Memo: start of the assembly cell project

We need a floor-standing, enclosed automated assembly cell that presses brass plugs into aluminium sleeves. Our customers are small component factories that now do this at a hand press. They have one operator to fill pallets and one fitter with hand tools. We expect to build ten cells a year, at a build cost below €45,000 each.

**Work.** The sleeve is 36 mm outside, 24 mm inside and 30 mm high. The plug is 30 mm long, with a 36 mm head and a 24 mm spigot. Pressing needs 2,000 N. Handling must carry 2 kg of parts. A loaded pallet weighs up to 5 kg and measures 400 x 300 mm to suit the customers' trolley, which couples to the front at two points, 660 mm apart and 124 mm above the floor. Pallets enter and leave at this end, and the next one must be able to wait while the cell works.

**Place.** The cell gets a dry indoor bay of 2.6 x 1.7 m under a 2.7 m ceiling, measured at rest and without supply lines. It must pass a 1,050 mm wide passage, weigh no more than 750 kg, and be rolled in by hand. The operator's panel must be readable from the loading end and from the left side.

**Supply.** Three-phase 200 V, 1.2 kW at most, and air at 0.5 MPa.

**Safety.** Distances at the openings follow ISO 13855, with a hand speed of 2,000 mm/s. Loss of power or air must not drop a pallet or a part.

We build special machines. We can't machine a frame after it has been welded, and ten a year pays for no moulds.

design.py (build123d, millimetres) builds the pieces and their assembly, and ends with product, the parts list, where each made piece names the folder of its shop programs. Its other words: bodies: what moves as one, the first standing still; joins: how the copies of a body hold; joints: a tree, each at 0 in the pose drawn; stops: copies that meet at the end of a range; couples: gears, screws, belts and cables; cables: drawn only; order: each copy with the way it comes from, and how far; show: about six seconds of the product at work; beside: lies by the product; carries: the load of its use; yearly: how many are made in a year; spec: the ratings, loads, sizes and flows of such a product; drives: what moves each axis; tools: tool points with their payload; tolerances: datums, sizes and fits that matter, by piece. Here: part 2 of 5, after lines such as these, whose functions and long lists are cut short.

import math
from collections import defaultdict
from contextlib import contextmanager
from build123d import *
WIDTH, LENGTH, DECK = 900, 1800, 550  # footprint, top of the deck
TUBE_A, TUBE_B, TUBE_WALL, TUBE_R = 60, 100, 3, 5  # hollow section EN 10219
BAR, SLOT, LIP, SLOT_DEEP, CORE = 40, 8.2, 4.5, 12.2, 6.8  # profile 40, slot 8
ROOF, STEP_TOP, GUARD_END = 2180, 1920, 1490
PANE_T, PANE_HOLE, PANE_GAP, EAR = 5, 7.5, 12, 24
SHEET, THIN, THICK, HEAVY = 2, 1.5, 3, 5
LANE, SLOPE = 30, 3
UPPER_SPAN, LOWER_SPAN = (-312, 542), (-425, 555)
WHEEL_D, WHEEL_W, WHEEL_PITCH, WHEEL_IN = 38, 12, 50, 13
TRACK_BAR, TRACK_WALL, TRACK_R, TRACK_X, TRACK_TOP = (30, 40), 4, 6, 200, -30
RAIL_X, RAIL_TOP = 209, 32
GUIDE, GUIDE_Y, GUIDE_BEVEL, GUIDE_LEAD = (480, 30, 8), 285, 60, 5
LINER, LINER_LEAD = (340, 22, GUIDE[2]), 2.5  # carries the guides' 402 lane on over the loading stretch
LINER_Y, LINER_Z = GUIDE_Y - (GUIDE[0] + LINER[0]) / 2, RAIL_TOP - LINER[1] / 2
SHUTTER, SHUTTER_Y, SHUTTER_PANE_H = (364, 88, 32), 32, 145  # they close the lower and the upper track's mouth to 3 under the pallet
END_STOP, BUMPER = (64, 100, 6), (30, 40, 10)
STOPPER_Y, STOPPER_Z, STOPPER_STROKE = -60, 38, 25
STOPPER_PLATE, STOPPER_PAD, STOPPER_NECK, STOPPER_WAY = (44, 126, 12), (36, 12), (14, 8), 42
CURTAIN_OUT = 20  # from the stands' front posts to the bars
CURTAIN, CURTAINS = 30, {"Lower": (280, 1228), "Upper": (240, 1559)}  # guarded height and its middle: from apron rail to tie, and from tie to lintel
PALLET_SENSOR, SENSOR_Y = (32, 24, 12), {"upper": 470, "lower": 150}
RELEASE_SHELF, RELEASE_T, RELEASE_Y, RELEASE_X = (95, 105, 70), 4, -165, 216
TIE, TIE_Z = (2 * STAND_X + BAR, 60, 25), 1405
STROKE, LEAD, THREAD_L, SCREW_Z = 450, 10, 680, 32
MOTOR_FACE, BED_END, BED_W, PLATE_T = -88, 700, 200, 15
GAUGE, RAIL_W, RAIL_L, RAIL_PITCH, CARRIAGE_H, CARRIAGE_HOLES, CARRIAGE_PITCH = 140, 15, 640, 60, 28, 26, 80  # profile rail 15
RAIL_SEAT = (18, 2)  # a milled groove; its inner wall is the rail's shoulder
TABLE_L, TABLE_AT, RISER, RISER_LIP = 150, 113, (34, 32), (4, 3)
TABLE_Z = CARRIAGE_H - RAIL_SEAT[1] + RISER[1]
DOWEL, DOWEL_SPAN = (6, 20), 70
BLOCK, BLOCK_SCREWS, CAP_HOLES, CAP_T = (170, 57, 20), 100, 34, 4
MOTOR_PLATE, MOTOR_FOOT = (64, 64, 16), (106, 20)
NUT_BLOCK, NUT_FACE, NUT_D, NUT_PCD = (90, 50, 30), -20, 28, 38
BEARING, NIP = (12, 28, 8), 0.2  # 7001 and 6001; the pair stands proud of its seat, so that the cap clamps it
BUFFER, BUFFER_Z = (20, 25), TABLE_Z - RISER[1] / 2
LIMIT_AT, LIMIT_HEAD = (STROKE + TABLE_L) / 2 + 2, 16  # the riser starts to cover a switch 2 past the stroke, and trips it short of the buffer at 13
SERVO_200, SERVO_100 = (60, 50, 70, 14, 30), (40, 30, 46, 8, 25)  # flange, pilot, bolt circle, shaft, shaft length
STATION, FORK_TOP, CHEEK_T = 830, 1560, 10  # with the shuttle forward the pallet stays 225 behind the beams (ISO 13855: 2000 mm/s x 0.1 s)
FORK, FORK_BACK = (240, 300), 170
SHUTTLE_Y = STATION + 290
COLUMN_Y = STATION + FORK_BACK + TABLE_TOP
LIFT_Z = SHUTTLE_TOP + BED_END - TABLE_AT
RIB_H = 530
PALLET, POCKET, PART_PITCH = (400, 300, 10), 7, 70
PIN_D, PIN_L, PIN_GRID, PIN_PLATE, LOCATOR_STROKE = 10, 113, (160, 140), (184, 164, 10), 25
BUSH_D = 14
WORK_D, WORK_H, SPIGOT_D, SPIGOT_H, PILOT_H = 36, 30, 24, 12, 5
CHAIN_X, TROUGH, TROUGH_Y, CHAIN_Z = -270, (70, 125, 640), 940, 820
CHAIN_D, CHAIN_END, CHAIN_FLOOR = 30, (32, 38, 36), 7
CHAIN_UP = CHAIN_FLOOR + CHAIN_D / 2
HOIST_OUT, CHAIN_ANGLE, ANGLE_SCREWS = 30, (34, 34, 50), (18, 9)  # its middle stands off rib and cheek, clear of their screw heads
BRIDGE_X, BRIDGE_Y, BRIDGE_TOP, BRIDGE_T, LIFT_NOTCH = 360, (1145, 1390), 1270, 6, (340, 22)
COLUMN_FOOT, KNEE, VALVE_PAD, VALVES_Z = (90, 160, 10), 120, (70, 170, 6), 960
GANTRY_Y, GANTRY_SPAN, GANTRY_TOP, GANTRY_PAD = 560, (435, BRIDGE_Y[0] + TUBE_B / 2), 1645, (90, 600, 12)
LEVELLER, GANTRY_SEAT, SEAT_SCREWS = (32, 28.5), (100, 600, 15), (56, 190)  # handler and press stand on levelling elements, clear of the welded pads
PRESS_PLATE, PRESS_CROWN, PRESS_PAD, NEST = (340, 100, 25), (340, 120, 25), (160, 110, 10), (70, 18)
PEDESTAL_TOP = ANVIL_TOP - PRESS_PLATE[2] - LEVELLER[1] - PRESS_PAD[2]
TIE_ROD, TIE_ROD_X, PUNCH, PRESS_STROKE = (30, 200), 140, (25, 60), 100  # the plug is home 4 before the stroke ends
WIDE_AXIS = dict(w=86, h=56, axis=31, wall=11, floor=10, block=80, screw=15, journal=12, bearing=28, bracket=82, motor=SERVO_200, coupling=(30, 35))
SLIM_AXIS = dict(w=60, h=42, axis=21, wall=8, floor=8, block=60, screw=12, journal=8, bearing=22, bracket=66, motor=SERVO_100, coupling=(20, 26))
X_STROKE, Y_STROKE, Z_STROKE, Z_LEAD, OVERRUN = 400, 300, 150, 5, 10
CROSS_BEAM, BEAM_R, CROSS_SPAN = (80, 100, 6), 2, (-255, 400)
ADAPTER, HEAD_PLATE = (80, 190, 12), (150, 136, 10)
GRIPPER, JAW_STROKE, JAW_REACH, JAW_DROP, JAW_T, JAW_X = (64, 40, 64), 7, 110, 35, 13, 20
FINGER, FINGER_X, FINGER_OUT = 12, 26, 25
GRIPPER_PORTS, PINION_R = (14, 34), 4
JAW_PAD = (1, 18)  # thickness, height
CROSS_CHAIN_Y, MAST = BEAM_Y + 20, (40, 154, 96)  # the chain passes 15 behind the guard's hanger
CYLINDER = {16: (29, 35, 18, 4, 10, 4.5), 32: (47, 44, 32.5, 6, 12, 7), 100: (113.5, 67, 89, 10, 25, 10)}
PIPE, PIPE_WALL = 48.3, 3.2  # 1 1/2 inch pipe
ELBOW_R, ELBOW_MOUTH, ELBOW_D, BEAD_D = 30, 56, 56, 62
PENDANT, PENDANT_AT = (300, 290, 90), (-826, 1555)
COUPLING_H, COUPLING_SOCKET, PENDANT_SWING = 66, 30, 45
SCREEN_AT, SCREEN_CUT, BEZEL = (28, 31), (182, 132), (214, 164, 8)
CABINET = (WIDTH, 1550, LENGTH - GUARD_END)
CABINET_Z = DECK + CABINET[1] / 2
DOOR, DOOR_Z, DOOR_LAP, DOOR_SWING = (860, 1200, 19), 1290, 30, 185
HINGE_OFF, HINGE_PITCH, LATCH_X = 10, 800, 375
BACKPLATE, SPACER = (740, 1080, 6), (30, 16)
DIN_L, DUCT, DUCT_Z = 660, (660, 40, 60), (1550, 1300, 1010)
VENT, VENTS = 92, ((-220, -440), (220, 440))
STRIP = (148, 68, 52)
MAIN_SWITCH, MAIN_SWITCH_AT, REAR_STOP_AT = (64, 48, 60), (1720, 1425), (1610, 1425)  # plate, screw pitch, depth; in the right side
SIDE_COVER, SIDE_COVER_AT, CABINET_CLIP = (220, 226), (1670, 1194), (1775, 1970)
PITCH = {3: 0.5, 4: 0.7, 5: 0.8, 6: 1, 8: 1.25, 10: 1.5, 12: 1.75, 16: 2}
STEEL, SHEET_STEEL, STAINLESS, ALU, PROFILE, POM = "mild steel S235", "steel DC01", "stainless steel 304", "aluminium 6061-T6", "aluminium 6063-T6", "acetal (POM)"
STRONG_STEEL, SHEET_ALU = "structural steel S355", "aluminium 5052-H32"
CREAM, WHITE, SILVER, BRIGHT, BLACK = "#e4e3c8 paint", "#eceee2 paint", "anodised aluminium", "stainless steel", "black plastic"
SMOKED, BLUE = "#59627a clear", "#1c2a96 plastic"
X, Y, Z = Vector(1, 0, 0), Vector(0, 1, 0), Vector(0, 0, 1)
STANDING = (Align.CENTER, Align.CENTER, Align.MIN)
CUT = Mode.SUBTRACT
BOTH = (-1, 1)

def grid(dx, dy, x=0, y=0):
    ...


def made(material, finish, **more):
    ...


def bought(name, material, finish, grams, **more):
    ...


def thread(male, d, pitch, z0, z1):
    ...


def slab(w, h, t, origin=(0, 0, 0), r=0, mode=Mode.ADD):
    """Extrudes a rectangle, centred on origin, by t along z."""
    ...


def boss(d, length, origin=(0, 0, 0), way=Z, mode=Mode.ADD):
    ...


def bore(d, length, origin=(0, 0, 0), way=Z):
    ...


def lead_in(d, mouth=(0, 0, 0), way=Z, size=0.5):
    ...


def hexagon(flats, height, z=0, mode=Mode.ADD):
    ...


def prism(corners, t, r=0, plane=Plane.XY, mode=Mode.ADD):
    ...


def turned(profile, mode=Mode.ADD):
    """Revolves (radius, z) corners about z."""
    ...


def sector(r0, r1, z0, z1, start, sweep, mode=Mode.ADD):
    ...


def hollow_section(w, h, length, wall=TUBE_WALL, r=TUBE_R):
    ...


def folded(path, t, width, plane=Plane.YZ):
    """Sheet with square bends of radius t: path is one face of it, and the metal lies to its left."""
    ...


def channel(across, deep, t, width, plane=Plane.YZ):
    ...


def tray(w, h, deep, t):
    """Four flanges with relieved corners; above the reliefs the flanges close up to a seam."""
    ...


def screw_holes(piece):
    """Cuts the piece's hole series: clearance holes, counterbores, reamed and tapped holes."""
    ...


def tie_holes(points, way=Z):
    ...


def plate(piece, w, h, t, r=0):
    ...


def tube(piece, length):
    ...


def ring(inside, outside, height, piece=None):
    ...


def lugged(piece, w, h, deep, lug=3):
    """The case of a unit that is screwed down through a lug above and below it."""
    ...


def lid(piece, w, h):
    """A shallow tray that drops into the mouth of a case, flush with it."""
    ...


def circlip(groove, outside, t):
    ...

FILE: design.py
PENDANT_SWIVEL = "pendant swivel coupling for 48.3 tube, with friction brake and 90 degree stop"


@bought(PENDANT_SWIVEL, "aluminium", "chrome", 350)
def make_swivel_socket():
    with BuildPart() as part:
        slab(BEAD_D + 1, BEAD_D + 1, COUPLING_H - 10, (0, 0, 10), 8)
        turned([(0, 10), (20.05, 10), (20.05, 22), (24.05, 22), (24.05, 28.1), (15, 28.1), (15, COUPLING_H), (0, COUPLING_H)], CUT)
        bore(PIPE + 0.2, COUPLING_SOCKET, (0, 0, COUPLING_H), -Z)
        sector(19, 27, 10, 16.5, -10 - PENDANT_SWING, 20 + 2 * PENDANT_SWING, CUT)
        screw_holes("Swivel socket")
    return part.part


@bought(PENDANT_SWIVEL, "aluminium", "chrome", 220)
def make_swivel_flange():
    with BuildPart() as part:
        slab(96, 64, 10, r=8)
        turned([(0, 10), (20, 10), (20, 22), (24, 22), (24, 28), (0, 28)])
        sector(19, 26.5, 10, 16, -10, 20)
        bore(30, 28)
        screw_holes("Swivel flange")
    return part.part


@made(SHEET_STEEL, WHITE)
def make_pendant_case():
    with BuildPart() as part:
        tray(*PENDANT, SHEET)
        slab(*SCREEN_CUT, SHEET, (-SCREEN_AT[0], SCREEN_AT[1], 0), 1, CUT)
        screw_holes("Pendant case")
    return part.part


@made(SHEET_STEEL, WHITE)
def make_pendant_lid():
    return lid("Pendant lid", *PENDANT[:2])


TOUCH = "touch panel 8 inch, 24 V 10 W, Ethernet"


@bought(TOUCH, "ABS", BLACK, 800)
def make_touch_panel():
    w, h, t = BEZEL
    with BuildPart() as part:
        slab(w, h, t, r=5)
        slab(SCREEN_CUT[0] - 1, SCREEN_CUT[1] - 1, -42, r=2)
        slab(w - 20, h - 20, -1, (0, 0, t), mode=CUT)
        screw_holes("Touch panel")
    return part.part


@bought(TOUCH, "PET", "#a09cb0 plastic", 10)
def make_touch_overlay():
    with BuildPart() as part:
        slab(BEZEL[0] - 20, BEZEL[1] - 20, 1)
        slab(128, 102, 1, mode=CUT)
    return part.part


@bought(TOUCH, "glass", "#8cb4ff plastic", 40)
def make_touch_screen():
    return plate(None, 128, 102, 0.7)


def operator(d, collar, high):
    """The collar and threaded barrel of a panel switch or lamp."""
    with BuildPart() as part:
        turned([(0, -14), (d / 2, -14), (d / 2, 0), (collar / 2, 0), (collar / 2, high - 1), (collar / 2 - 1, high), (0, high)])
    return part.part


STOP, START, KEY = "emergency stop button 22 mm, 40 mm head, yellow shroud, twist release, 2 NC", "industrial push button 22 mm, momentary, guarded, 1 NO", "key selector switch 22 mm, 2 positions"
BARREL = thread(True, 22, 1.5, -0.5, -14)


@bought(STOP, "pa6", "#d8c020 plastic", 24, threads=BARREL)
def make_emergency_stop_body():
    return operator(22, 60, 14)


@bought(STOP, "pa6", "#a01018 plastic", 14)
def make_emergency_stop_head():
    with BuildPart() as part:
        boss(42, 18, (0, 0, 20))
        fillet(part.edges().group_by(Axis.Z)[-1], 9)
        boss(18, 6, (0, 0, 14))
    return part.part


@bought(START, "pa6", "#e6d2d6 plastic", 16, threads=BARREL)
def make_start_button_body():
    return operator(22, 46, 8)


@bought(START, "pa6", BLACK, 6)
def make_start_button_cap():
    with BuildPart() as part:
        boss(29, 8, (0, 0, 8))
        fillet(part.edges().group_by(Axis.Z)[-1], 2)
    return part.part


@bought(KEY, "pa6", "#283038 plastic", 30, threads=BARREL)
def make_key_switch_body():
    with BuildPart() as part:
        add(operator(22, 30, 14))
        slab(36, 52, 2, r=2)
    return part.part


@bought(KEY, "pa6", "#d04818 plastic", 8)
def make_key_switch_key():
    with BuildPart() as part:
        prism([(-4, 14), (4, 14), (4, 20), (12, 24), (12, 46), (-12, 46), (-12, 24), (-4, 20)], 4, plane=Plane.YZ.offset(-2))
    return part.part


@bought("contact block with ring nut M22 x 1.5, 1 NO, 24 V 3 A", "pa6", "grey plastic", 32, threads=thread(False, 22, 1.5, 0, 8))
def make_contact_block():
    with BuildPart() as part:
        boss(29, 14)
        slab(30, 38, 30, (0, 0, 14), 2)
        bore(22, 14)
    return part.part


@bought("contact block with ring nut M22 x 1.5, 2 NC with positive opening, 24 V 3 A", "pa6", "#a01018 plastic", 36, threads=thread(False, 22, 1.5, 0, 8))
def make_stop_contact_block():
    return make_contact_block()


@bought("contact block with ring nut M22 x 1.5, two channels, 1 NO and 1 NC with positive opening, 24 V 3 A", "pa6", "grey plastic", 36, threads=thread(False, 22, 1.5, 0, 8))
def make_mode_contact_block():
    return make_contact_block()


@bought("pilot lamp 16 mm, amber LED, 24 V 20 mA", "PC", "#ffb030 plastic", 8, threads=thread(True, 16, 1, -0.5, -14))
def make_amber_lamp():
    return operator(16, 21, 10)


@bought("pilot lamp 16 mm, red LED, 24 V 20 mA", "PC", "#d82030 plastic", 8, threads=thread(True, 16, 1, -0.5, -14))
def make_red_lamp():
    return operator(16, 21, 10)


@bought("lamp socket with ring nut M16 x 1", "pa6", "grey plastic", 4, threads=thread(False, 16, 1, 0, 8))
def make_lamp_socket():
    with BuildPart() as part:
        boss(21, 24)
        bore(16, 14)
    return part.part


@bought("enabling grip switch, 3 positions, 24 V, in its holder", "pa6", "#14141e plastic", 260)
def make_enabling_grip():
    with BuildPart() as part:
        turned([(0, 0), (12, 0), (12, -30), (18, -40), (18, -80), (12, -95), (14, -160), (20, -175), (30, -200), (30, -222), (18, -244), (0, -244)])
        slab(26, 32, -70, (0, 16, -10))
        screw_holes("Enabling grip")
    return part.part


# ================================================================ Cabinet
@made(SHEET_STEEL, CREAM)
def make_cabinet_shell():
    w, h, deep = CABINET
    with BuildPart() as part:
        channel(h, deep, THIN, w - 2 * THIN)
        screw_holes("Cabinet shell")
    return part.part


@made(SHEET_STEEL, CREAM)
def make_cabinet_left_side():
    with BuildPart() as part:
        slab(CABINET[2], CABINET[1], THIN, r=2)
        slab(SIDE_COVER[0] - 60, SIDE_COVER[1] - 60, THIN, (GUARD_END + CABINET[2] / 2 - SIDE_COVER_AT[0], SIDE_COVER_AT[1] - CABINET_Z, 0), 10, CUT)  # hand hole
        screw_holes("Cabinet left side")
    return part.part


@made(SHEET_STEEL, WHITE)
def make_cabinet_side_cover():
    return plate("Cabinet side cover", *SIDE_COVER, THIN, 5)


@made(SHEET_STEEL, CREAM)
def make_cabinet_right_side():
    return plate("Cabinet right side", CABINET[2], CABINET[1], THIN, 2)


@made(SHEET_STEEL, CREAM)
def make_cabinet_frame():
    with BuildPart() as part:
        slab(CABINET[0] - 2 * THIN, CABINET[1] - 2 * THIN, THIN)
        slab(DOOR[0] - 2 * DOOR_LAP, DOOR[1] - 2 * DOOR_LAP, THIN, (0, DOOR_Z - CABINET_Z, 0), 10, CUT)
    return part.part


@made(SHEET_STEEL, CREAM)
def make_cabinet_door():
    with BuildPart() as part:
        tray(*DOOR, THIN)
        for u, v in VENTS:
            bore(VENT - 4, THIN, (u, v, 0))
        screw_holes("Cabinet door")
    return part.part


@made(STEEL, CREAM)
def make_plate_spacer():
    with BuildPart() as part:
        boss(*SPACER)
        screw_holes("Plate spacer")
    return part.part


@made(SHEET_ALU, "aluminium")
def make_mounting_plate():
    return plate("Mounting plate", *BACKPLATE, r=5)


@bought("weld-on lift-off hinge 14 x 80, half with pin", "mild steel", "#50483c paint", 60)
def make_hinge_pin_half():
    with BuildPart() as part:
        turned([(0, -40), (7, -40), (7, 0), (3.5, 0), (3.5, 25), (2.5, 26), (0, 26)])
        slab(6, HINGE_OFF, -39, (0, -HINGE_OFF / 2, -1))
    return part.part


@bought("weld-on lift-off hinge 14 x 80, half with socket", "mild steel", "#50483c paint", 45)
def make_hinge_door_half():
    with BuildPart() as part:
        boss(14, 40)
        slab(HINGE_OFF, 6, 35, (HINGE_OFF / 2, 0, 5))
        bore(7.2, 28)
    return part.part


LATCH = "quarter-turn cabinet latch 22 mm with cam, its wing knob locked by a key cylinder"


@bought(LATCH, "zinc", "chrome", 45, threads=BARREL)
def make_latch_housing():
    with BuildPart() as part:
        add(operator(22, 30, 5))
        bore(10.1, 20, (0, 0, -14))
        sector(4, 10, 2, 5, -15, 120, CUT)
    return part.part


@bought(LATCH, "zinc", BLACK, 35)
def make_latch_knob():
    with BuildPart() as part:
        boss(10, DOOR[2] + 6 + THIN, (0, 0, 5), -Z)
        boss(24, 4, (0, 0, 5))
        slab(8, 44, 18, (0, 0, 9), 3)
        boss(18, 19, (0, 0, 9))
        slab(2, 9, -16, (0, 0, 28), mode=CUT)  # keyway
        sector(4, 9.5, 2.2, 5, -15, 30)
    return part.part


@bought(LATCH, "steel", "zinc steel", 25)
def make_latch_cam():
    with BuildPart() as part:
        slab(50, 18, -4, (-15, 0, -DOOR[2] - 1 - THIN), 4)
        chamfer(part.edges().group_by(Axis.Z)[-1], 2)  # rides up behind the frame
    return part.part


@bought("panel nut M22 x 1.5", "steel", "zinc steel", 9, threads=thread(False, 22, 1.5, 0, 5))
def make_latch_nut():
    with BuildPart() as part:
        hexagon(27, 5)
        bore(22, 5)
    return part.part


@bought("louvred filter grille for a 92 mm fan", "ABS", "#c8c8c0 plastic", 60)
def make_filter_grille():
    with BuildPart() as part:
        slab(VENT + 20, VENT + 20, 8, r=5)
        with GridLocations(1, 10, 1, 7):
            Box(70, 6, 20, mode=CUT)
        screw_holes("Filter grille")
    return part.part


@bought("fan 92 x 25, 24 V 3 W", "PBT", BLACK, 100)
def make_cabinet_fan():
    with BuildPart() as part:
        slab(VENT, VENT, 25, r=5)
        bore(VENT - 4, 25)
        boss(36, 25)
        with Locations((0, 0, 22)), PolarLocations(30, 4):
            Box(30, 5, 3, align=STANDING)
        screw_holes("Cabinet fan")
    return part.part


@bought("mounting rail EN 60715 35 x 7.5, 660 long", "steel", "zinc steel", 220)
def make_din_rail():
    half = [(13.5, 0), (13.5, 6.5), (17.5, 6.5), (17.5, 7.5), (12.5, 7.5), (12.5, 1)]
    with BuildPart() as part:
        prism(half + [(-y, z) for y, z in half[::-1]], DIN_L, plane=Plane.YZ.offset(-DIN_L / 2))
        screw_holes("Din rail")
    return part.part


@bought("slotted wiring duct 40 x 60, 660 long", "PVC", "grey plastic", 280)
def make_wiring_duct():
    length, w, h = DUCT
    with BuildPart() as part:
        slab(length, w, h)
        slab(length, w - 4, h, (0, 0, 2), mode=CUT)
        with Locations((0, 0, 14)), GridLocations(40, 1, 16, 1):
            Box(14, w, h, align=STANDING, mode=CUT)
        screw_holes("Wiring duct")
    return part.part


def rail_unit(w, h, deep, poles):
    """A case that clips on the 35 mm rail, with a terminal shoulder above and below."""
    with BuildPart() as part:
        slab(w, h, 0.7 * deep, (0, 0, 4))
        slab(w, 0.55 * h, deep, (0, 0, 4))
        slab(w, 35, 1, (0, 0, 6.5), mode=CUT)
        slab(w, 30, 2.5, (0, 0, 4), mode=CUT)
        with Locations((0, 0, 0.7 * deep + 4)), GridLocations(w / poles, 0.78 * h, poles, 2):
            Box(0.5 * w / poles, 6, 6, mode=CUT)
    return part.part


@bought("lockable earth-leakage breaker, 3 poles, 200 V 15 A 30 mA, rail clip", "pa6", "#e0e0dc plastic", 450)
def make_main_breaker():
    return rail_unit(72, 90, 72, 3)


@bought("rotary operator for a padlock, with its plate 64 x 64", "pa6", "#a01018 plastic", 55)
def make_main_switch_handle():
    with BuildPart() as part:
        slab(MAIN_SWITCH[0], MAIN_SWITCH[0], 6, r=5)
        boss(10, THIN, way=-Z)
        boss(46, 10, (0, 0, 6))
        slab(12, 54, 20, (0, 0, 16), 4)
        bore(8, 12, (-6, 18, 26), X)
        screw_holes("Main switch handle")
    return part.part


@bought("main switch for front mounting, 3 poles and earth terminal, 32 A, shrouded terminals", "pa6", "grey plastic", 190)
def make_main_switch_body():
    w, _, deep = MAIN_SWITCH
    with BuildPart() as part:
        slab(w - 4, w - 4, deep, r=4)
        with Locations((0, 0, deep / 2 + 6)), GridLocations(13, w - 4, 4, 2):  # terminal mouths
            Box(8, 10, 8, mode=CUT)
        screw_holes("Main switch body")
    return part.part


@bought("contactor, 3 poles and a mirror contact, 200 V 18 A, coil 24 V 3 W, rail clip", "pa6", "#50545c plastic", 380)
def make_contactor():
    return rail_unit(45, 80, 88, 3)


@bought("power supply 200 V to 24 V 10 A 240 W, rail clip", "aluminium", "aluminium", 900)
def make_power_supply():
    return rail_unit(64, 124, 116, 4)


@bought("electronic fuse 24 V, 4 channels of 4 A, rail clip", "pa6", "#50545c plastic", 120)
def make_circuit_protector():
    return rail_unit(36, 90, 98, 4)


@bought("dual-channel safety relay 24 V 3 W, rail clip", "pa6", "yellow plastic", 250)
def make_safety_relay():
    return rail_unit(45, 100, 112, 6)


@bought("programmable safety controller, 20 safe inputs and 8 safe outputs, bus link, 24 V 6 W, rail clip", "pa6", "yellow plastic", 400)
def make_safety_controller():
    return rail_unit(90, 100, 112, 10)


@bought("PLC with motion control, 24 V 15 W, rail clip", "ABS", "#30343c plastic", 700)
def make_controller():
    return rail_unit(150, 90, 84, 12)


@bought("I/O module, 16 inputs and 16 outputs, 24 V 4 W, rail clip", "ABS", "#30343c plastic", 250)
def make_io_module():
    return rail_unit(60, 90, 84, 8)


@bought("terminal strip, two decks, 48 ways with earth, 500 V 24 A, rail clip", "pa6", "grey plastic", 400)
def make_terminal_strip():
    return rail_unit(*STRIP, 12)


@bought("servo drive 200 V, to 200 W, 1.5 A, 5 A peak, 24 V control and brake supply, safe torque off, safe stop and safe limited speed, brake output", "ABS", "#282830 plastic", 800)
def make_servo_drive():
    with BuildPart() as part:
        add(lugged("Servo drive", 42, 150, 135))
        for y in (-50, -10, 30):  # motor, encoder and control sockets
            slab(16, 28, 8, (6, y, 135), 1)
    return part.part


# ================================================================ Tracks
def track_bar(piece, span):
    with BuildPart() as part:
        hollow_section(*TRACK_BAR, span[1] - span[0], TRACK_WALL, TRACK_R)
        screw_holes(piece)
    return part.part


def wheel_rail(piece, span, side, stopper):
    """An angle whose upright carries the wheels and guides the pallet; the origin is under the upright's outer face."""
    foot, high = RAIL_X + HEAVY - TRACK_X + TRACK_BAR[0] / 2, RAIL_TOP - TRACK_TOP
    with BuildPart() as part:
        folded([(-side * foot, 0), (0, 0), (0, high)][::side], HEAVY, span[1] - span[0] - 2 * (BUMPER[2] + 1), Plane.XZ)
        if stopper:
            slab(4 * HEAVY, STOPPER_WAY, -20, (0, STOPPER_Y - sum(span) / 2, high), mode=CUT)
        screw_holes(piece)
    return part.part


@made(STEEL, WHITE)
def make_upper_left_bar():
    return track_bar("Upper left bar", UPPER_SPAN)


@made(STEEL, "zinc steel")
def make_upper_left_wheel_rail():
    return wheel_rail("Upper left wheel rail", UPPER_SPAN, -1, stopper=True)


@made(STEEL, WHITE)
def make_upper_right_bar():
    return track_bar("Upper right bar", UPPER_SPAN)


@made(STEEL, "zinc steel")
def make_upper_right_wheel_rail():
    return wheel_rail("Upper right wheel rail", UPPER_SPAN, 1, stopper=False)


@made(STEEL, WHITE)
def make_lower_left_bar():
    return track_bar("Lower left bar", LOWER_SPAN)


@made(STEEL, "zinc steel")
def make_lower_left_wheel_rail():
    return wheel_rail("Lower left wheel rail", LOWER_SPAN, -1, stopper=True)


@made(STEEL, WHITE)
def make_lower_right_bar():
    return track_bar("Lower right bar", LOWER_SPAN)


@made(STEEL, "zinc steel")
def make_lower_right_wheel_rail():
    return wheel_rail("Lower right wheel rail", LOWER_SPAN, 1, stopper=True)


@made(STEEL, WHITE)
def make_end_stop():
    return plate("End stop", *END_STOP, r=10)


@made(STEEL, WHITE)
def make_bar_cap():
    return plate("Bar cap", *TRACK_BAR, THICK, TRACK_R)


@bought("urethane bumper 30 x 40 x 10 with two steel-bushed holes", "rubber", "#1c2a96 rubber", 16)
def make_stop_block():
    return plate("Stop block", *BUMPER, r=3)


def guide_section(size, lead):
    """Across a guide strip, with the lead-in at its top edge for a pallet that comes down."""
    _, w, t = size
    return [(-w / 2, 0), (w / 2, 0), (w / 2, t - lead), (w / 2 - 2 * lead, t), (-w / 2, t)]


def guide_strip(piece, size, lead, scallop=None):
    length, w, t = size
    crest = length / 2 - t * math.tan(math.radians(GUIDE_BEVEL))
    with BuildPart() as part:
        prism(guide_section(size, lead), length, plane=Plane.YZ.offset(-length / 2))
        prism([(-length / 2, 0), (length / 2, 0), (crest, t), (-crest, t)], w, plane=Plane.XZ.offset(-w / 2), mode=Mode.INTERSECT)
        if scallop:
            bore(STOPPER_WAY, t, (*scallop, 0))
        screw_holes(piece)
    return part.part


@made(POM, BLUE)
def make_side_guide():
    return guide_strip("Side guide", GUIDE, GUIDE_LEAD)


SCALLOP = (STOPPER_Y - LINER_Y, STOPPER_Z - LINER_Z)  # the stopper's pad passes here


@made(POM, "white plastic")
def make_left_lane_liner():
    return guide_strip("Left lane liner", LINER, LINER_LEAD, SCALLOP)


@made(POM, "white plastic")
def make_right_lane_liner():
    return guide_strip("Right lane liner", LINER, LINER_LEAD)


@made(STAINLESS, BRIGHT)
def make_track_shutter():
    w, h, foot = SHUTTER
    with BuildPart() as part:
        folded([(-foot, 0), (0, 0), (0, h)], SHEET, w)
        slab(2 * TRACK_X + 20, foot - 10, SHEET, (0, -foot / 2 - 5, 0), 3)
        screw_holes("Track shutter")
    return part.part


@made("PC", SMOKED)
def make_shutter_pane():
    return plate("Shutter pane", SHUTTER[0], SHUTTER_PANE_H, PANE_T, 4)


@made(STAINLESS, BRIGHT)
def make_track_tie():
    with BuildPart() as part:
        channel(TIE[1], TIE[2], SHEET, TIE[0])
        screw_holes("Track tie")
    return part.part


SKATE = "ball-bearing conveyor wheel 38 x 12 on an M5 stud, 20 kg"


@bought(SKATE, "steel", "blackened steel", 34, threads=thread(True, 5, PITCH[5], 0, -HEAVY))
def make_wheel_stud():
    top = WHEEL_IN + WHEEL_W
    with BuildPart() as part:
        turned([(0, -HEAVY), (2.5, -HEAVY), (2.5, 0), (8, 0), (8, WHEEL_IN + 2), (6, WHEEL_IN + 2), (6, top - 3), (8, top - 3), (8, top), (0, top)])
        hexagon(5, -4, top, CUT)
    return part.part


@bought(SKATE, "acetal", "white plastic", 16)
def make_track_wheel():
    r, low, top = WHEEL_D / 2, WHEEL_IN, WHEEL_IN + WHEEL_W
    with BuildPart() as part:
        turned([(6.03, low + 2.05), (9, low + 2.05), (9, low), (r, low), (r, top - 1), (r - 1, top), (9, top), (9, top - 3.05), (6.03, top - 3.05)])
    return part.part


BRAKE_SKATE = "conveyor brake wheel 38 x 12 on an M5 stud, 20 kg, viscous, 6 mN m at 80 rpm"


@bought(BRAKE_SKATE, "steel", "blackened steel", 36, threads=thread(True, 5, PITCH[5], 0, -HEAVY))
def make_brake_wheel_stud():
    return make_wheel_stud()


@bought(BRAKE_SKATE, "acetal", "white plastic", 16)
def make_brake_wheel():
    return make_track_wheel()


def cylinder_body(piece, size, stroke):
    side, length, _, _, rod, _ = CYLINDER[size]
    length += stroke
    with BuildPart() as part:
        slab(side, side, length, r=0.1 * side)
        for s in BOTH:  # sensor grooves
            slab(5, 5, length - 24, (s * side / 2, 0, 12), mode=CUT)
        for z in (8, length - 8):  # flow controls in the ports
            boss(10, 16, (0, -side / 2, z), -Y)
        bore(rod + 0.1, length - 12, (0, 0, 12))
        screw_holes(piece)
    return part.part


def cylinder_rod(piece, size, stroke):
    _, length, _, _, rod, shoulder = CYLINDER[size]
    with BuildPart() as part:
        boss(rod, length + stroke + shoulder - 12, (0, 0, 12))
        screw_holes(piece)
    return part.part


STOPPER, LOCATOR, PRESS = (f"compact air cylinder {size}, with flow controls and two reed switches" for size in ("16 x 25 with a 10 mm stopper rod", "32 x 25 with an end lock that holds the rod in without air", "100 x 100"))


@bought(STOPPER, "aluminium", "aluminium", 110)
def make_stopper_cylinder():
    return cylinder_body("Stopper cylinder", 16, STOPPER_STROKE)


@bought(STOPPER, "stainless steel", BRIGHT, 32)
def make_stopper_rod():
    return cylinder_rod("Stopper rod", 16, STOPPER_STROKE)


STOPPER_MIDDLE = TRACK_TOP - TRACK_BAR[1] + 4 + STOPPER_PLATE[1] / 2


@made(ALU, SILVER)
def make_stopper_plate():
    with BuildPart() as part:
        slab(*STOPPER_PLATE, r=4)
        bore(STOPPER_NECK[0] + 1, STOPPER_PLATE[2], (0, STOPPER_Z - STOPPER_MIDDLE, 0))
        screw_holes("Stopper plate")
    return part.part


@made(POM, BLUE)
def make_stopper_pad():
    with BuildPart() as part:
        boss(STOPPER_PAD[0], STOPPER_PAD[1] - STOPPER_NECK[1])
        chamfer(part.edges().group_by(Axis.Z)[0], 1)
        boss(STOPPER_NECK[0], STOPPER_PAD[1])
        screw_holes("Stopper pad")
    return part.part


@made(STEEL, WHITE)
def make_release_bracket():
    out, high, w = RELEASE_SHELF
    with BuildPart() as part:
        folded([(0, 0), (high, 0), (high, out)], RELEASE_T, w)
        screw_holes("Release bracket")
    return part.part


@bought("emergency stop station in a red case, 58 mm head, twist release, 2 NC with positive opening, 24 V 3 A", "ABS", "#a8101c plastic", 180)
def make_station_stop():
    with BuildPart() as part:
        slab(68, 64, 54, r=10)
        turned([(0, 54), (17, 54), (17, 68), (29, 70), (29, 90), (20, 100), (0, 102)])
        screw_holes("Station stop")
    return part.part


@bought("push button in a small case, 24 V, 1 NO", "ABS", BLACK, 50)
def make_release_switch():
    with BuildPart() as part:
        add(lugged("Release switch", 30, 30, 22))
        boss(18, 5, (0, 0, 22))
    return part.part


def light_curtain(piece, high):
    """The bar stands before its post; two brackets reach back to the slot of the post's outer face."""
    middle, inset = (BAR + CURTAIN) / 2 + CURTAIN_OUT, (BAR - CURTAIN) / 2
    with BuildPart() as part:
        slab(CURTAIN, high, -CURTAIN, (middle, 0, -inset), 2)
        slab(12, high - 4, 1, (middle, 0, -inset - CURTAIN), mode=CUT)  # window
        for _, y in curtain_brackets(high):
            slab(BAR + 12 + CURTAIN_OUT, 20, 3, ((BAR + CURTAIN_OUT) / 2 - 6, y, 0))
            slab(BAR / 2, 20, -inset, (0.75 * BAR + CURTAIN_OUT, y, 0))
        screw_holes(piece)
    return part.part


def curtain_brackets(high):
    return grid(0, high - 80)


@bought("safety light curtain bar, type 4, 14 mm, 280 high without dead ends, 10 ms, fixed blanking, 24 V 3 W", "aluminium", "#202024 paint", 360)
def make_lower_light_curtain():
    return light_curtain("Lower light curtain", CURTAINS["Lower"][0])


@bought("safety light curtain bar, type 4, 14 mm, 240 high without dead ends, cascaded, fixed blanking, 24 V 3 W", "aluminium", "#202024 paint", 320)
def make_upper_light_curtain():
    return light_curtain("Upper light curtain", CURTAINS["Upper"][0])


@bought("photoelectric sensor, side-looking, background suppression, 24 V 30 mA", "ABS", BLACK, 15)
def make_pallet_sensor():
    w, h, t = PALLET_SENSOR
    with BuildPart() as part:
        slab(w, h, t, r=2)
        boss(9, 1, (0, h / 2, t / 2), Y)
        screw_holes("Pallet sensor")
    return part.part


# ================================================================ Shuttle and lift
def bed(piece):
    with BuildPart() as part:
        slab(BED_END - MOTOR_FACE, BED_W, -PLATE_T, ((BED_END + MOTOR_FACE) / 2, 0, 0))
        for s in BOTH:
            slab(BED_END - MOTOR_FACE, RAIL_SEAT[0], -RAIL_SEAT[1], ((BED_END + MOTOR_FACE) / 2, s * (GAUGE - RAIL_W + RAIL_SEAT[0]) / 2, 0), mode=CUT)
        screw_holes(piece)
    return part.part


def pedestal(size, foot):
    """An upright block on a wider foot."""
    (w, h, t), (span, high) = size, foot
    with BuildSketch() as outline:
        Rectangle(w, h, align=(Align.CENTER, Align.MIN))
        Rectangle(span, high, align=(Align.CENTER, Align.MIN))
        fillet([v for v in outline.vertices() if abs(abs(v.X) - w / 2) < 0.01 and v.Y > 1], 5.5)
    extrude(outline.sketch, amount=t)


@made(ALU, SILVER)
def make_shuttle_bed():
    return bed("Shuttle bed")


@made(ALU, SILVER)
def make_lift_bed():
    return bed("Lift bed")


@made(ALU, SILVER)
def make_bearing_block():
    with BuildPart() as part:
        slab(*BLOCK, (0, BLOCK[1] / 2, 0), 2)
        bore(23, BLOCK[2], (0, SCREW_Z, 0))
        bore(BEARING[1], 2 * BEARING[2] - NIP, (0, SCREW_Z, BLOCK[2]), -Z)
        lead_in(BEARING[1], (0, SCREW_Z, BLOCK[2]), -Z)
        screw_holes("Bearing block")
    return part.part


@made(STAINLESS, BRIGHT)
def make_bearing_cap():
    with BuildPart() as part:
        slab(CAP_HOLES + 12, CAP_HOLES + 12, CAP_T, r=5)
        bore(23, CAP_T)
        screw_holes("Bearing cap")
    return part.part


@made(ALU, SILVER)
def make_motor_plate():
    with BuildPart() as part:
        pedestal(MOTOR_PLATE, MOTOR_FOOT)
        bore(SERVO_200[1], MOTOR_PLATE[2], (0, SCREW_Z, 0))  # pilot of the 60 mm servo flange
        lead_in(SERVO_200[1], (0, SCREW_Z, 0))
        screw_holes("Motor plate")
    return part.part


@made(ALU, SILVER)
def make_nut_housing():
    w, h, t = NUT_BLOCK
    with BuildPart() as part:
        slab(w, h, t, (0, TABLE_Z - SCREW_Z - h / 2, 0), 2)
        bore(NUT_D, t)
        lead_in(NUT_D)
        screw_holes("Nut housing")
    return part.part


@made(ALU, SILVER)
def make_riser():
    """Drawn lying on its back; the lip bears on the carriages' reference faces."""
    (w, h), (lip, drop) = RISER, RISER_LIP
    with BuildPart() as part:
        slab(TABLE_L, w + lip, h + drop, (0, -lip / 2, 0), 2)
        slab(TABLE_L, w, drop, (0, 0, h), mode=CUT)
        screw_holes("Riser")
    return part.part


@bought("ISO2338 6x20", "steel", "ground steel", 4.4)
def make_dowel():
    with BuildPart() as part:
        boss(*DOWEL)
        chamfer(part.edges().filter_by(GeomType.CIRCLE), 0.6)
    return part.part


@made(ALU, SILVER)
def make_axis_table():
    return plate("Axis table", TABLE_L, BED_W, PLATE_T)


GUIDEWAY = "profile rail and carriage 15, standard, 640 long, 11.4 kN"


def rail_section(length, play, mode=Mode.ADD):
    half = [(7.5 + play, 0), (7.5 + play, 6.8), (5.5 + play, 8.7), (5.5 + play, 10.2), (7.5 + play, 12), (7.5 + play, 15 + play)]
    prism(half + [(-y, z) for y, z in half[::-1]], length, plane=Plane.YZ.offset(-length / 2), mode=mode)


@bought(GUIDEWAY, "bearing steel", "ground steel", 870)
def make_profile_rail():
    with BuildPart() as part:
        rail_section(RAIL_L, 0)
        screw_holes("Profile rail")
    return part.part


@bought(GUIDEWAY, "bearing steel", "ground steel", 180)
def make_rail_carriage():
    with BuildPart() as part:
        slab(39.4, RISER[0], CARRIAGE_H - 4.3, (0, 0, 4.3))
        slab(61.4, RISER[0] - 1, 22.5, (0, 0, 4.3))
        rail_section(62, 0.05, CUT)
        screw_holes("Rail carriage")
    return part.part


BALL_SCREW = "ball screw and nut 16 x 10, thread 680 long, 10.8 kN"


@bought(BALL_SCREW, "bearing steel", "bright steel", 980, threads=thread(True, 12, 1, -22, -36))
def make_ball_screw():
    groove = THREAD_L + BEARING[2]
    with BuildPart() as part:
        turned([(0, -51), (5, -51), (5, -36), (6, -36), (6, 0), (8, 0), (8, THREAD_L), (6, THREAD_L), (6, groove), (5.75, groove), (5.75, groove + 1.1), (6, groove + 1.1), (6, groove + 3), (0, groove + 3)])
    return part.part


@bought(BALL_SCREW, "bearing steel", "grey steel", 241)
def make_ball_nut():
    with BuildPart() as part:
        turned([(8.05, -10), (24, -10), (24, 0), (13.99, 0), (13.99, 46), (13, 47), (8.05, 47)])
        slab(48, 40, 60, (0, 0, -10), mode=Mode.INTERSECT)
        screw_holes("Ball nut")
    return part.part


THRUST_PAIR = "angular contact bearing pair 7001 DF, sealed, 12 x 28 x 16"


@bought(THRUST_PAIR, "bearing steel", "steel", 15)
def make_thrust_bearing_inner():
    return ring(BEARING[0], 17.1, 2 * BEARING[2])


@bought(THRUST_PAIR, "bearing steel", "steel", 30)
def make_thrust_bearing_outer():
    return ring(17.2, BEARING[1], 2 * BEARING[2])


END_BEARING = "deep groove ball bearing 6001-2RS, 12 x 28 x 8"


@bought(END_BEARING, "bearing steel", "steel", 9)
def make_end_bearing_inner():
    with BuildPart() as part:
        add(ring(BEARING[0], 17.1, BEARING[2]))
        turned([(8, 2), (12, 2), (12, 6), (8, 6)])  # the row of balls
    return part.part


@bought(END_BEARING, "bearing steel", "steel", 13)
def make_end_bearing_outer():
    with BuildPart() as part:
        add(ring(17.7, *BEARING[1:]))
        bore(24.06, 4.1, (0, 0, 1.95))
    return part.part


@bought("shaft circlip DIN 471 12 x 1, groove 11.5 x 1.1", "spring steel", "blackened steel", 0.5, flexible=True)
def make_screw_circlip():
    return circlip(11.5, 16, 1)


@bought("bearing lock nut M12 x 1 with collar", "steel", "blackened steel", 16, threads=thread(False, 12, 1, 7, 16))
def make_bearing_lock_nut():
    with BuildPart() as part:
        boss(17, 8)
        hexagon(19, 8, 8)
        bore(12, 16)
    return part.part


def coupling(piece, size, first, second):
    d, length = size
    with BuildPart() as part:
        boss(d, length)
        bore(first, length)
        bore(second, length / 2, (0, 0, length), -Z)
        turned([(0.38 * d, 0.42 * length), (d, 0.42 * length), (d, 0.58 * length), (0.38 * d, 0.58 * length)], CUT)
        for z in (0, 0.58 * length):  # slit hubs
            slab(d, 1, 0.42 * length, (d / 2, 0, z), mode=CUT)
        screw_holes(piece)
    return part.part


@bought("clamping disc coupling 30 x 35, bores 10 and 14, 4 N m", "aluminium", "aluminium", 50)
def make_coupling():
    return coupling("Coupling", WIDE_AXIS["coupling"], 10, SERVO_200[3])


@bought("clamping disc coupling 20 x 26, bores 6 and 8, 1.5 N m", "aluminium", "aluminium", 18)
def make_small_coupling():
    return coupling("Small coupling", SLIM_AXIS["coupling"], 6, SERVO_100[3])


def servo_case(piece, size, length):
    flange, pilot, circle, shaft, _ = size
    with BuildPart() as part:
        slab(flange, flange, -length)
        chamfer(part.edges().filter_by(Axis.Z), 0.32 * flange)
        slab(flange, flange, -6, r=3)
        boss(pilot - 0.03, 3)
        for z in (-25, 20 - length):  # power and encoder plugs
            slab(18, 10, -16, (0, flange / 2 + 4, z), 2)
        bore(shaft + 0.1, 43, (0, 0, -40))
        bore(flange / 2 + 0.6, 30.2, (0, 0, -45.1))
        screw_holes(piece)
    return part.part


def servo_rotor(size):
    flange, _, _, shaft, out = size
    with BuildPart() as part:
        turned([(0, -45), (flange / 4, -45), (flange / 4, -15), (shaft / 2, -15), (shaft / 2, out - 0.5), (shaft / 2 - 0.5, out), (0, out)])
    return part.part


SERVO = "AC servo motor 200 V 200 W, 0.64 N m, 3000 rpm, absolute encoder"
BRAKED_SERVO = SERVO + ", 24 V brake 1.3 N m"
SMALL_SERVO = "AC servo motor 200 V 100 W, 0.32 N m, 3000 rpm, absolute encoder, 24 V brake 0.32 N m"


@bought(SERVO, "aluminium", "black paint", 700)
def make_servo_motor():
    return servo_case("Servo motor", SERVO_200, 90)


@bought(SERVO, "steel", "steel", 210)
def make_servo_rotor():
    return servo_rotor(SERVO_200)


@bought(BRAKED_SERVO, "aluminium", "black paint", 1100)
def make_braked_servo_motor():
    return servo_case("Braked servo motor", SERVO_200, 125)


@bought(BRAKED_SERVO, "steel", "steel", 210)
def make_braked_servo_rotor():
    return servo_rotor(SERVO_200)


@bought(SMALL_SERVO, "aluminium", "black paint", 600)
def make_small_servo_motor():
    return servo_case("Small servo motor", SERVO_100, 115)


@bought(SMALL_SERVO, "steel", "steel", 90)
def make_small_servo_rotor():
    return servo_rotor(SERVO_100)


@bought("urethane buffer 20 x 25 on an M6 stud, 90 Shore A, 10 J", "rubber", "#c88820 rubber", 16, threads=thread(True, 6, 1, 0, -10))
def make_buffer():
    r, h = BUFFER[0] / 2, BUFFER[1]
    with BuildPart() as part:
        turned([(0, -10), (3, -10), (3, 0), (r, 0), (r, h - 1), (r - 1, h), (0, h)])
    return part.part


@bought("inductive limit switch, senses aluminium to 4 mm, 24 V 10 mA", "PBT", "#d86818 plastic", 25)
def make_limit_switch():
    with BuildPart() as part:
        slab(LIMIT_HEAD + 26, 10, 5)
        slab(LIMIT_HEAD, 10, 40)
        screw_holes("Limit switch")
    return part.part


@made(ALU, SILVER)
def make_column_rib():
    front, back, column = -TABLE_L / 2, TABLE_L / 2, COLUMN_Y - SHUTTLE_Y
    with BuildPart() as part:
        prism([(front, 0), (back, 0), (back, 2 * PLATE_T), (column + PLATE_T + 6, RIB_H), (column - 4, RIB_H), (front, 2 * PLATE_T)], CHEEK_T, 3)
        screw_holes("Column rib")
    return part.part


@made(ALU, SILVER)
def make_fork_cheek():
    drop, reach = FORK_TOP - PLATE_T - LIFT_Z + TABLE_L / 2, FORK[1] - 20
    with BuildPart() as part:
        prism([(PLATE_T, -drop), (PLATE_T, 0), (-reach, 0), (-reach, -25), (-65, -drop)], CHEEK_T, 3)
        prism([(-35, -50), (70 - reach, -50), (-35, 110 - drop)], CHEEK_T, 15, mode=CUT)
        screw_holes("Fork cheek")
    return part.part


@made(ALU, SILVER)
def make_fork_plate():
    return plate("Fork plate", *FORK, PLATE_T, 10)


@bought(LOCATOR, "aluminium", "aluminium", 294)
def make_locator_cylinder():
    return cylinder_body("Locator cylinder", 32, LOCATOR_STROKE)


@bought(LOCATOR, "stainless steel", BRIGHT, 52)
def make_locator_rod():
    return cylinder_rod("Locator rod", 32, LOCATOR_STROKE)


@made(ALU, SILVER)
def make_pin_plate():
    return plate("Pin plate", *PIN_PLATE, r=10)


@made("hardened shaft steel", "ground steel")
def make_locating_pin():
    r = PIN_D / 2 - 0.025
    with BuildPart() as part:
        turned([(0, 0), (r, 0), (r, PIN_L - 6), (r - 3, PIN_L), (0, PIN_L)])
        screw_holes("Locating pin")
    return part.part


@bought("sintered bronze bush 10 x 14 x 15", "bronze", "bronze", 8)
def make_pin_bush():
    return ring(PIN_D, BUSH_D, PLATE_T)


@bought("hardened drill bush 10.3 x 14 x 10", "steel", "ground steel", 6)
def make_pallet_bush():
    return ring(PIN_D + 0.3, BUSH_D, PALLET[2])


CUPS, CAPS = grid(PART_PITCH, PART_PITCH), grid(3 * PART_PITCH, PART_PITCH)  # a plug beside each sleeve, and the same either way round

@made(ALU, SILVER)
def make_pallet():
    with BuildPart() as part:
        slab(*PALLET, r=15)
        for d, row in ((WORK_D, CUPS), (SPIGOT_D, CAPS)):
            for x, y in row:
                bore(d + 0.4, POCKET, (x, y, PALLET[2]), -Z)
                lead_in(d + 0.4, (x, y, PALLET[2]), -Z)
        screw_holes("Pallet")
    return part.part


@bought("workpiece: aluminium sleeve 36 x 24 x 30", "aluminium", "aluminium", 46, prop=True)
def make_work_cup():
    with BuildPart() as part:
        boss(WORK_D, WORK_H)
        bore(SPIGOT_D, WORK_H)
    return part.part


@bought("workpiece: brass plug 36 x 30", "brass", "brass", 200, prop=True)
def make_work_cap():
    pilot, seat = SPIGOT_D / 2 - 0.05, SPIGOT_D / 2 + 0.01  # it stands on its pilot in the sleeve until the seat is pressed home
    with BuildPart() as part:
        turned([(0, 0), (pilot - 1, 0), (pilot, 1), (pilot, PILOT_H), (seat, PILOT_H + 0.5), (seat, SPIGOT_H), (WORK_D / 2, SPIGOT_H), (WORK_D / 2, WORK_H), (0, WORK_H)])
    return part.part


@made(STAINLESS, BRIGHT)
def make_chain_shelf():
    w, h, length = TROUGH
    with BuildPart() as part:
        folded([(-w / 2 - 35, 0), (-w / 2, 0), (-w / 2, h - SHEET), (w / 2, h - SHEET), (w / 2, h + 20)], SHEET, length, Plane.XZ)
        screw_holes("Chain shelf")
    return part.part


@made(STAINLESS, BRIGHT)
def make_chain_arm():
    out = LANE - BED_W / 2 - CHEEK_T - CHAIN_X
    with BuildPart() as part:
        folded([(-60, 0), (0, 0), (0, out + 30)], HEAVY, 44)
        tie_holes([(12, 0, out - back) for back in (50, 110)], -Y)
        screw_holes("Chain arm")
    return part.part


@made(STAINLESS, BRIGHT)
def make_chain_angle():
    w, foot, out = CHAIN_ANGLE
    with BuildPart() as part:
        folded([(0, 0), (foot, 0), (foot, out)], HEAVY, w)
        screw_holes("Chain angle")
    return part.part


@bought("end bracket with strain relief for a 30 mm energy chain", "pa6", BLACK, 18)
def make_chain_end():
    length, w, h = CHAIN_END
    with BuildPart() as part:
        slab(length, w, h)
        fillet(part.edges().filter_by(Axis.Y).group_by(Axis.Z)[-1], 10)
        slab(length, CHAIN_D + 3, h, (0, 0, CHAIN_FLOOR), mode=CUT)
        bore(8, w, (0, -w / 2, CHAIN_UP), Y)  # the first link's pins snap in here
        screw_holes("Chain end")
    return part.part


# ================================================================ Bridge and press
@made(STEEL, CREAM)
def make_column_foot():
    return plate("Column foot", *COLUMN_FOOT, r=5)


@made(STEEL, CREAM)
def make_bridge_column():
    return tube("Bridge column", BRIDGE_TOP - DECK - COLUMN_FOOT[2])


@made(STEEL, CREAM)
def make_valve_pad():
    return plate("Valve pad", *VALVE_PAD, r=5)


@made(STEEL, CREAM)
def make_bridge_beam():
    return tube("Bridge beam", 2 * BRIDGE_X - TUBE_A)


@made(STEEL, CREAM)
def make_bridge_knee():
    with BuildPart() as part:
        prism([(0, 0), (0, -KNEE), (12, -KNEE), (KNEE, -12), (KNEE, 0)], BRIDGE_T)
    return part.part


@made(STEEL, CREAM)
def make_bridge_top():
    deep = BRIDGE_Y[1] - BRIDGE_Y[0] + TUBE_B + 16
    with BuildPart() as part:
        slab(2 * BRIDGE_X + TUBE_A + 16, deep, BRIDGE_T, r=8)
        slab(2 * BRIDGE_X - 3 * TUBE_A, BRIDGE_Y[1] - BRIDGE_Y[0] - TUBE_B - 20, BRIDGE_T, r=30, mode=CUT)
        slab(LIFT_NOTCH[0], 2 * LIFT_NOTCH[1], BRIDGE_T, (0, -deep / 2, 0), 8, CUT)
    return part.part


@made(STEEL, CREAM)
def make_gantry_column():
    return tube("Gantry column", GANTRY_TOP - TUBE_B - DECK - COLUMN_FOOT[2])


@made(STEEL, CREAM)
def make_gantry_post():
    return tube("Gantry post", GANTRY_TOP - TUBE_B - BRIDGE_TOP - BRIDGE_T)


@made(STEEL, CREAM)
def make_gantry_beam():
    return tube("Gantry beam", GANTRY_SPAN[1] - GANTRY_SPAN[0])


@made(STEEL, CREAM)
def make_gantry_pad():
    return plate("Gantry pad", *GANTRY_PAD)


@made(ALU, SILVER)
def make_gantry_seat():
    """Precision plate, levelled under the X axis."""
    return plate("Gantry seat", *GANTRY_SEAT)


@bought("precision levelling element 32 with ball washer, for an M8 screw, 26 to 31 high, 40 kN", "steel", "zinc steel", 120)
def make_levelling_element():
    d, h = LEVELLER
    with BuildPart() as part:
        turned([(4.5, 0), (d / 2, 0), (d / 2, 11), (10, 11), (10, 13), (d / 2, 13), (d / 2, h - 6), (d / 2 - 2, h - 5), (d / 2 - 2, h), (4.5, h)])
        with Locations((0, 0, h / 2)), PolarLocations(d / 2, 4):  # for the hook spanner
            Box(3, 4, h, mode=CUT)
    return part.part


@made(STEEL, CREAM)
def make_press_pedestal():
    return tube("Press pedestal", PEDESTAL_TOP - BRIDGE_TOP - BRIDGE_T)


@made(STEEL, CREAM)
def make_press_pad():
    return plate("Press pad", *PRESS_PAD, r=5)


@made(ALU, SILVER)
def make_press_bolster():
    return plate("Press bolster", *PRESS_PLATE, r=8)


@made(ALU, SILVER)
def make_press_crown():
    with BuildPart() as part:
        slab(*PRESS_CROWN, r=8)
        bore(PUNCH[0] + 5, PRESS_PLATE[2])
        screw_holes("Press crown")
    return part.part


def round_bar(piece, d, length):
    with BuildPart() as part:
        boss(d, length)
        chamfer(part.edges().filter_by(GeomType.CIRCLE), 1)
        screw_holes(piece)
    return part.part


@made("steel C45", "blackened steel")
def make_tie_rod():
    return round_bar("Tie rod", *TIE_ROD)


@made("stainless steel 303", BRIGHT, threads=thread(False, 12, PITCH[12], PUNCH[1], PUNCH[1] - 18))
def make_press_ram():
    return round_bar("Press ram", *PUNCH)


@made("stainless steel 303", BRIGHT)
def make_nest():
    with BuildPart() as part:
        boss(*NEST)
        chamfer(part.edges().filter_by(GeomType.CIRCLE), 1)
        bore(20, NEST[1])
        bore(WORK_D + 0.2, POCKET, (0, 0, NEST[1]), -Z)
        lead_in(WORK_D + 0.2, (0, 0, NEST[1]), -Z, 1)
        screw_holes("Nest")
    return part.part


@bought("ROD M12x30", "steel", "steel", 22)
def make_ram_stud():
    with BuildPart() as part:
        boss(12, 30, way=-Z)
    return part.part


@bought(PRESS, "aluminium", "aluminium", 3400)
def make_press_cylinder():
    return cylinder_body("Press cylinder", 100, PRESS_STROKE)


@bought(PRESS, "stainless steel", BRIGHT, 800)
def make_press_rod():
    return cylinder_rod("Press rod", 100, PRESS_STROKE)


# ================================================================ Handler
def run_of(size, stroke):
    return stroke + size["block"] + 2 * OVERRUN


def axis_housing(piece, size, stroke):
    """U-rail, end support and motor bracket; x runs from the thrust bearing along the stroke."""
    w, axis, run, bracket = size["w"], size["axis"], run_of(size, stroke), size["bracket"]
    inside = w - 2 * size["wall"]
    with BuildPart() as part:
        slab(run + 14, w, size["h"] - 6, (run / 2 + 7, 0, 0))
        slab(bracket, w, 2 * axis, (-bracket / 2, 0, 0))
        slab(run, inside, size["h"], (run / 2, 0, size["floor"]), mode=CUT)
        slab(run, w, size["h"], (run / 2, 0, axis + 4), mode=CUT)
        slab(run, inside + 6, 6, (run / 2, 0, axis - 7), mode=CUT)  # ball tracks
        slab(bracket - 30, size["coupling"][0] + 10, 2 * axis, (-bracket / 2 - 7, 0, size["floor"]), mode=CUT)
        bore(size["screw"] + 6, run + bracket + 10, (-bracket, 0, axis), X)
        bore(size["bearing"], 16, (-2, 0, axis), -X)
        bore(size["bearing"], 8, (run + 2, 0, axis), X)
        bore(size["motor"][1], 8, (-bracket, 0, axis), X)
        screw_holes(piece)
    return part.part


def axis_screw(size, stroke):
    r, j, run, end = size["screw"] / 2, size["journal"] / 2, run_of(size, stroke), size["motor"][4] + 4 - size["bracket"]
    with BuildPart() as part:
        turned([(0, end), (j - 1, end), (j - 1, -24), (j + 2, -24), (j + 2, -18.05), (j, -18.05), (j, -1.95), (r, -1.95), (r, run + 1), (j, run + 1), (j, run + 9), (0, run + 9)])
    return part.part


def axis_carriage(piece, size):
    inside = size["w"] - 2 * size["wall"]
    with BuildPart() as part:
        slab(size["block"], inside - 1, size["h"] - size["floor"] - 1, (0, 0, size["floor"] + 1))
        slab(size["block"], inside + 5.9, 5.9, (0, 0, size["axis"] - 6.95))
        bore(size["screw"] + 0.1, size["block"], (-size["block"] / 2, 0, size["axis"]), X)
        screw_holes(piece)
    return part.part


X_UNIT = "ball screw axis, U-rail 86, screw 15 x 10, stroke 400, with buffers and two limit switches"
Y_UNIT = "ball screw axis, U-rail 86, screw 15 x 10, stroke 300, with buffers and two limit switches"
Z_UNIT = "ball screw axis, U-rail 60, screw 12 x 5, stroke 150, with buffers and two limit switches"


@bought(X_UNIT, "steel", "blackened steel", 5200)
def make_x_axis_housing():
    return axis_housing("X axis housing", WIDE_AXIS, X_STROKE)


@bought(X_UNIT, "bearing steel", "bright steel", 720)
def make_x_axis_screw():
    return axis_screw(WIDE_AXIS, X_STROKE)


@bought(X_UNIT, "steel", "ground steel", 900)
def make_x_axis_carriage():
    return axis_carriage("X axis carriage", WIDE_AXIS)


@bought(X_UNIT, "bearing steel", "steel", 44)
def make_x_axis_bearing_pair():
    return ring(WIDE_AXIS["journal"] + 0.04, WIDE_AXIS["bearing"], 16)


@bought(X_UNIT, "bearing steel", "steel", 22)
def make_x_axis_bearing():
    return ring(WIDE_AXIS["journal"] + 0.04, WIDE_AXIS["bearing"], 8)


@bought(Y_UNIT, "steel", "blackened steel", 4300)
def make_y_axis_housing():
    return axis_housing("Y axis housing", WIDE_AXIS, Y_STROKE)


@bought(Y_UNIT, "bearing steel", "bright steel", 590)
def make_y_axis_screw():
    return axis_screw(WIDE_AXIS, Y_STROKE)


@bought(Y_UNIT, "steel", "ground steel", 900)
def make_y_axis_carriage():
    return axis_carriage("Y axis carriage", WIDE_AXIS)


@bought(Y_UNIT, "bearing steel", "steel", 44)
def make_y_axis_bearing_pair():
    return ring(WIDE_AXIS["journal"] + 0.04, WIDE_AXIS["bearing"], 16)


@bought(Y_UNIT, "bearing steel", "steel", 22)
def make_y_axis_bearing():
    return ring(WIDE_AXIS["journal"] + 0.04, WIDE_AXIS["bearing"], 8)


@bought(Z_UNIT, "steel", "blackened steel", 1300)
def make_z_axis_housing():
    return axis_housing("Z axis housing", SLIM_AXIS, Z_STROKE)


@bought(Z_UNIT, "bearing steel", "bright steel", 220)
def make_z_axis_screw():
    return axis_screw(SLIM_AXIS, Z_STROKE)


@bought(Z_UNIT, "steel", "ground steel", 350)
def make_z_axis_carriage():
    return axis_carriage("Z axis carriage", SLIM_AXIS)


@bought(Z_UNIT, "bearing steel", "steel", 24)
def make_z_axis_bearing_pair():
    return ring(SLIM_AXIS["journal"] + 0.04, SLIM_AXIS["bearing"], 16)


@bought(Z_UNIT, "bearing steel", "steel", 12)
def make_z_axis_bearing():
    return ring(SLIM_AXIS["journal"] + 0.04, SLIM_AXIS["bearing"], 8)


@made(PROFILE, SILVER)
def make_cross_beam():
    with BuildPart() as part:
        hollow_section(*CROSS_BEAM[:2], CROSS_SPAN[1] - CROSS_SPAN[0], CROSS_BEAM[2], BEAM_R)
        screw_holes("Cross beam")
    return part.part


@made(ALU, SILVER)
def make_adapter_plate():
    return plate("Adapter plate", *ADAPTER, r=5)


@made(STAINLESS, BRIGHT)
def make_cable_mast():
    w, h, out = MAST
    with BuildPart() as part:
        folded([(0, 0), (h, 0), (h, out)], HEAVY, w)
        screw_holes("Cable mast")
    return part.part


@made(ALU, SILVER)
def make_head_plate():
    return plate("Head plate", *HEAD_PLATE, r=8)


PARALLEL = "parallel gripper: air cylinder, bore 32, with rack and pinion and a closing spring, stroke 14, 160 N a finger by air and 60 N by the spring, two reed switches"


@bought(PARALLEL, "aluminium", "aluminium", 350)
def make_gripper_body():
    w, h, length = GRIPPER
    with BuildPart() as part:
        slab(w, h, length, r=3)
        slab(w, 18.1, 6.1, (0, 0, length - 10.05), mode=CUT)
        slab(w, 12.1, -5, (0, 0, length), mode=CUT)
        slab(2 * FINGER_X + 2, 16.2, -4, (0, 0, length - 10), mode=CUT)  # room for the racks
        bore(4.1, 8, (0, 0, length - 20))
        bore(6.4, 2.1, (0, 0, length - 22.05))
        for z in GRIPPER_PORTS:
            boss(8, 10, (0, h / 2, z), Y)
        screw_holes("Gripper body")
    return part.part


@bought(PARALLEL, "steel", "ground steel", 40)
def make_gripper_finger():
    middle, root = FINGER_X - FINGER / 2, GRIPPER[2] - 10
    with BuildPart() as part:
        slab(FINGER, FINGER, FINGER_OUT + 10, (middle, 0, root))
        slab(FINGER, 18, 6, (middle, 0, root))
        slab(FINGER, 4, -1, (middle, PINION_R + 2, root))
        slab(FINGER_X + 6, 4, -3.6, (FINGER_X / 2 - 3, PINION_R + 2, root - 0.2))  # rack
        screw_holes("Gripper finger")
    return part.part


@bought(PARALLEL, "steel", "ground steel", 3)
def make_gripper_pinion():
    with BuildPart() as part:
        turned([(0, -22), (3, -22), (3, -20), (2, -20), (2, -13.8), (PINION_R - 0.05, -13.8), (PINION_R - 0.05, -10.2), (0, -10.2)])
    return part.part


def jaw(piece, side):
    """Drawn in the gripper's axes, open; its socket goes over the finger, and the round seat closes on the work after 5 mm."""
    root, near, far, low, half = GRIPPER[2] + 2, JAW_REACH - 14, JAW_REACH + 14, -JAW_DROP - 7, FINGER / 2 + 7
    with BuildPart() as part:
        prism([(half, root), (half, far), (low, far), (low, near), (-half, near - 22), (-half, root)], JAW_T, 0, Plane.YZ.offset(JAW_X if side > 0 else -JAW_X - JAW_T))
        slab(FINGER, 2 * half, FINGER_OUT + 1, (side * (JAW_X - FINGER / 2), 0, root))
        slab(FINGER + 0.3, FINGER + 0.3, FINGER_OUT - 2, (side * (FINGER_X - FINGER / 2 - 0.15), 0, root), mode=CUT)
        bore(WORK_D, half - low, (side * 5, low, JAW_REACH), Y)
        bore(WORK_D + 2 * JAW_PAD[0], JAW_PAD[1], (side * 5, low, JAW_REACH), Y)  # for the rubber pad
        screw_holes(piece)
    return part.part


@made("PA12", BLACK)
def make_left_jaw():
    return jaw("Left jaw", 1)


@made("PA12", BLACK)
def make_right_jaw():
    return jaw("Right jaw", -1)


@bought("self-adhesive nitrile rubber strip 1 x 18, 23 long", "rubber", "black rubber", 0.5, flexible=True)
def make_jaw_pad():
    """Drawn as bent into the jaw's round seat, on the seat's axis."""
    thick, high = JAW_PAD
    with BuildPart() as part:
        boss(WORK_D + 2 * thick, high)
        bore(WORK_D, high)
        slab(WORK_D, WORK_D, high, (JAW_X - 5 + WORK_D / 2, 0, 0), mode=Mode.INTERSECT)
    return part.part


# ================================================================ Places and fastenings, in the order of assembly
# Screws in metal on the axes, the press and the stoppers, the wheel studs and the ram stud are set with medium thread lock.
PLACES, WHERE, STEP_OF, BODY_OF = defaultdict(list), {}, {}, {}
ORDER, JOINS, JOINTS, COUPLES, DRIVES, STOPS = [], [], [], [], [], []
BENCH, CARRIER = [ORDER], ["frame"]
V = Vector


def spot(place, x, y, z):
    return (place * Pos(x, y, z)).position


def axes(place):
    return place.x_axis.direction, place.y_axis.direction, place.z_axis.direction


def triple(v):
    return [round(c, 5) + 0 for c in v]


def put(piece, places, way=None, travel=40, body=None):
    """Adds copies that come from way; without a way they belong to the unit of the step before."""
    names = []
    for place in places if isinstance(places, list) else [places]:
        PLACES[piece].append(place)
        names.append(f"{piece}-{len(PLACES[piece])}")
        WHERE[names[-1]], BODY_OF[names[-1]] = place, body or CARRIER[-1]
    if way is not None:
        BENCH[-1].append({"put": [], "from": triple(way), "travel": travel})
    BENCH[-1][-1]["put"] += names
    STEP_OF.update(dict.fromkeys(names, BENCH[-1][-1]))
    return names if isinstance(places, list) else names[0]
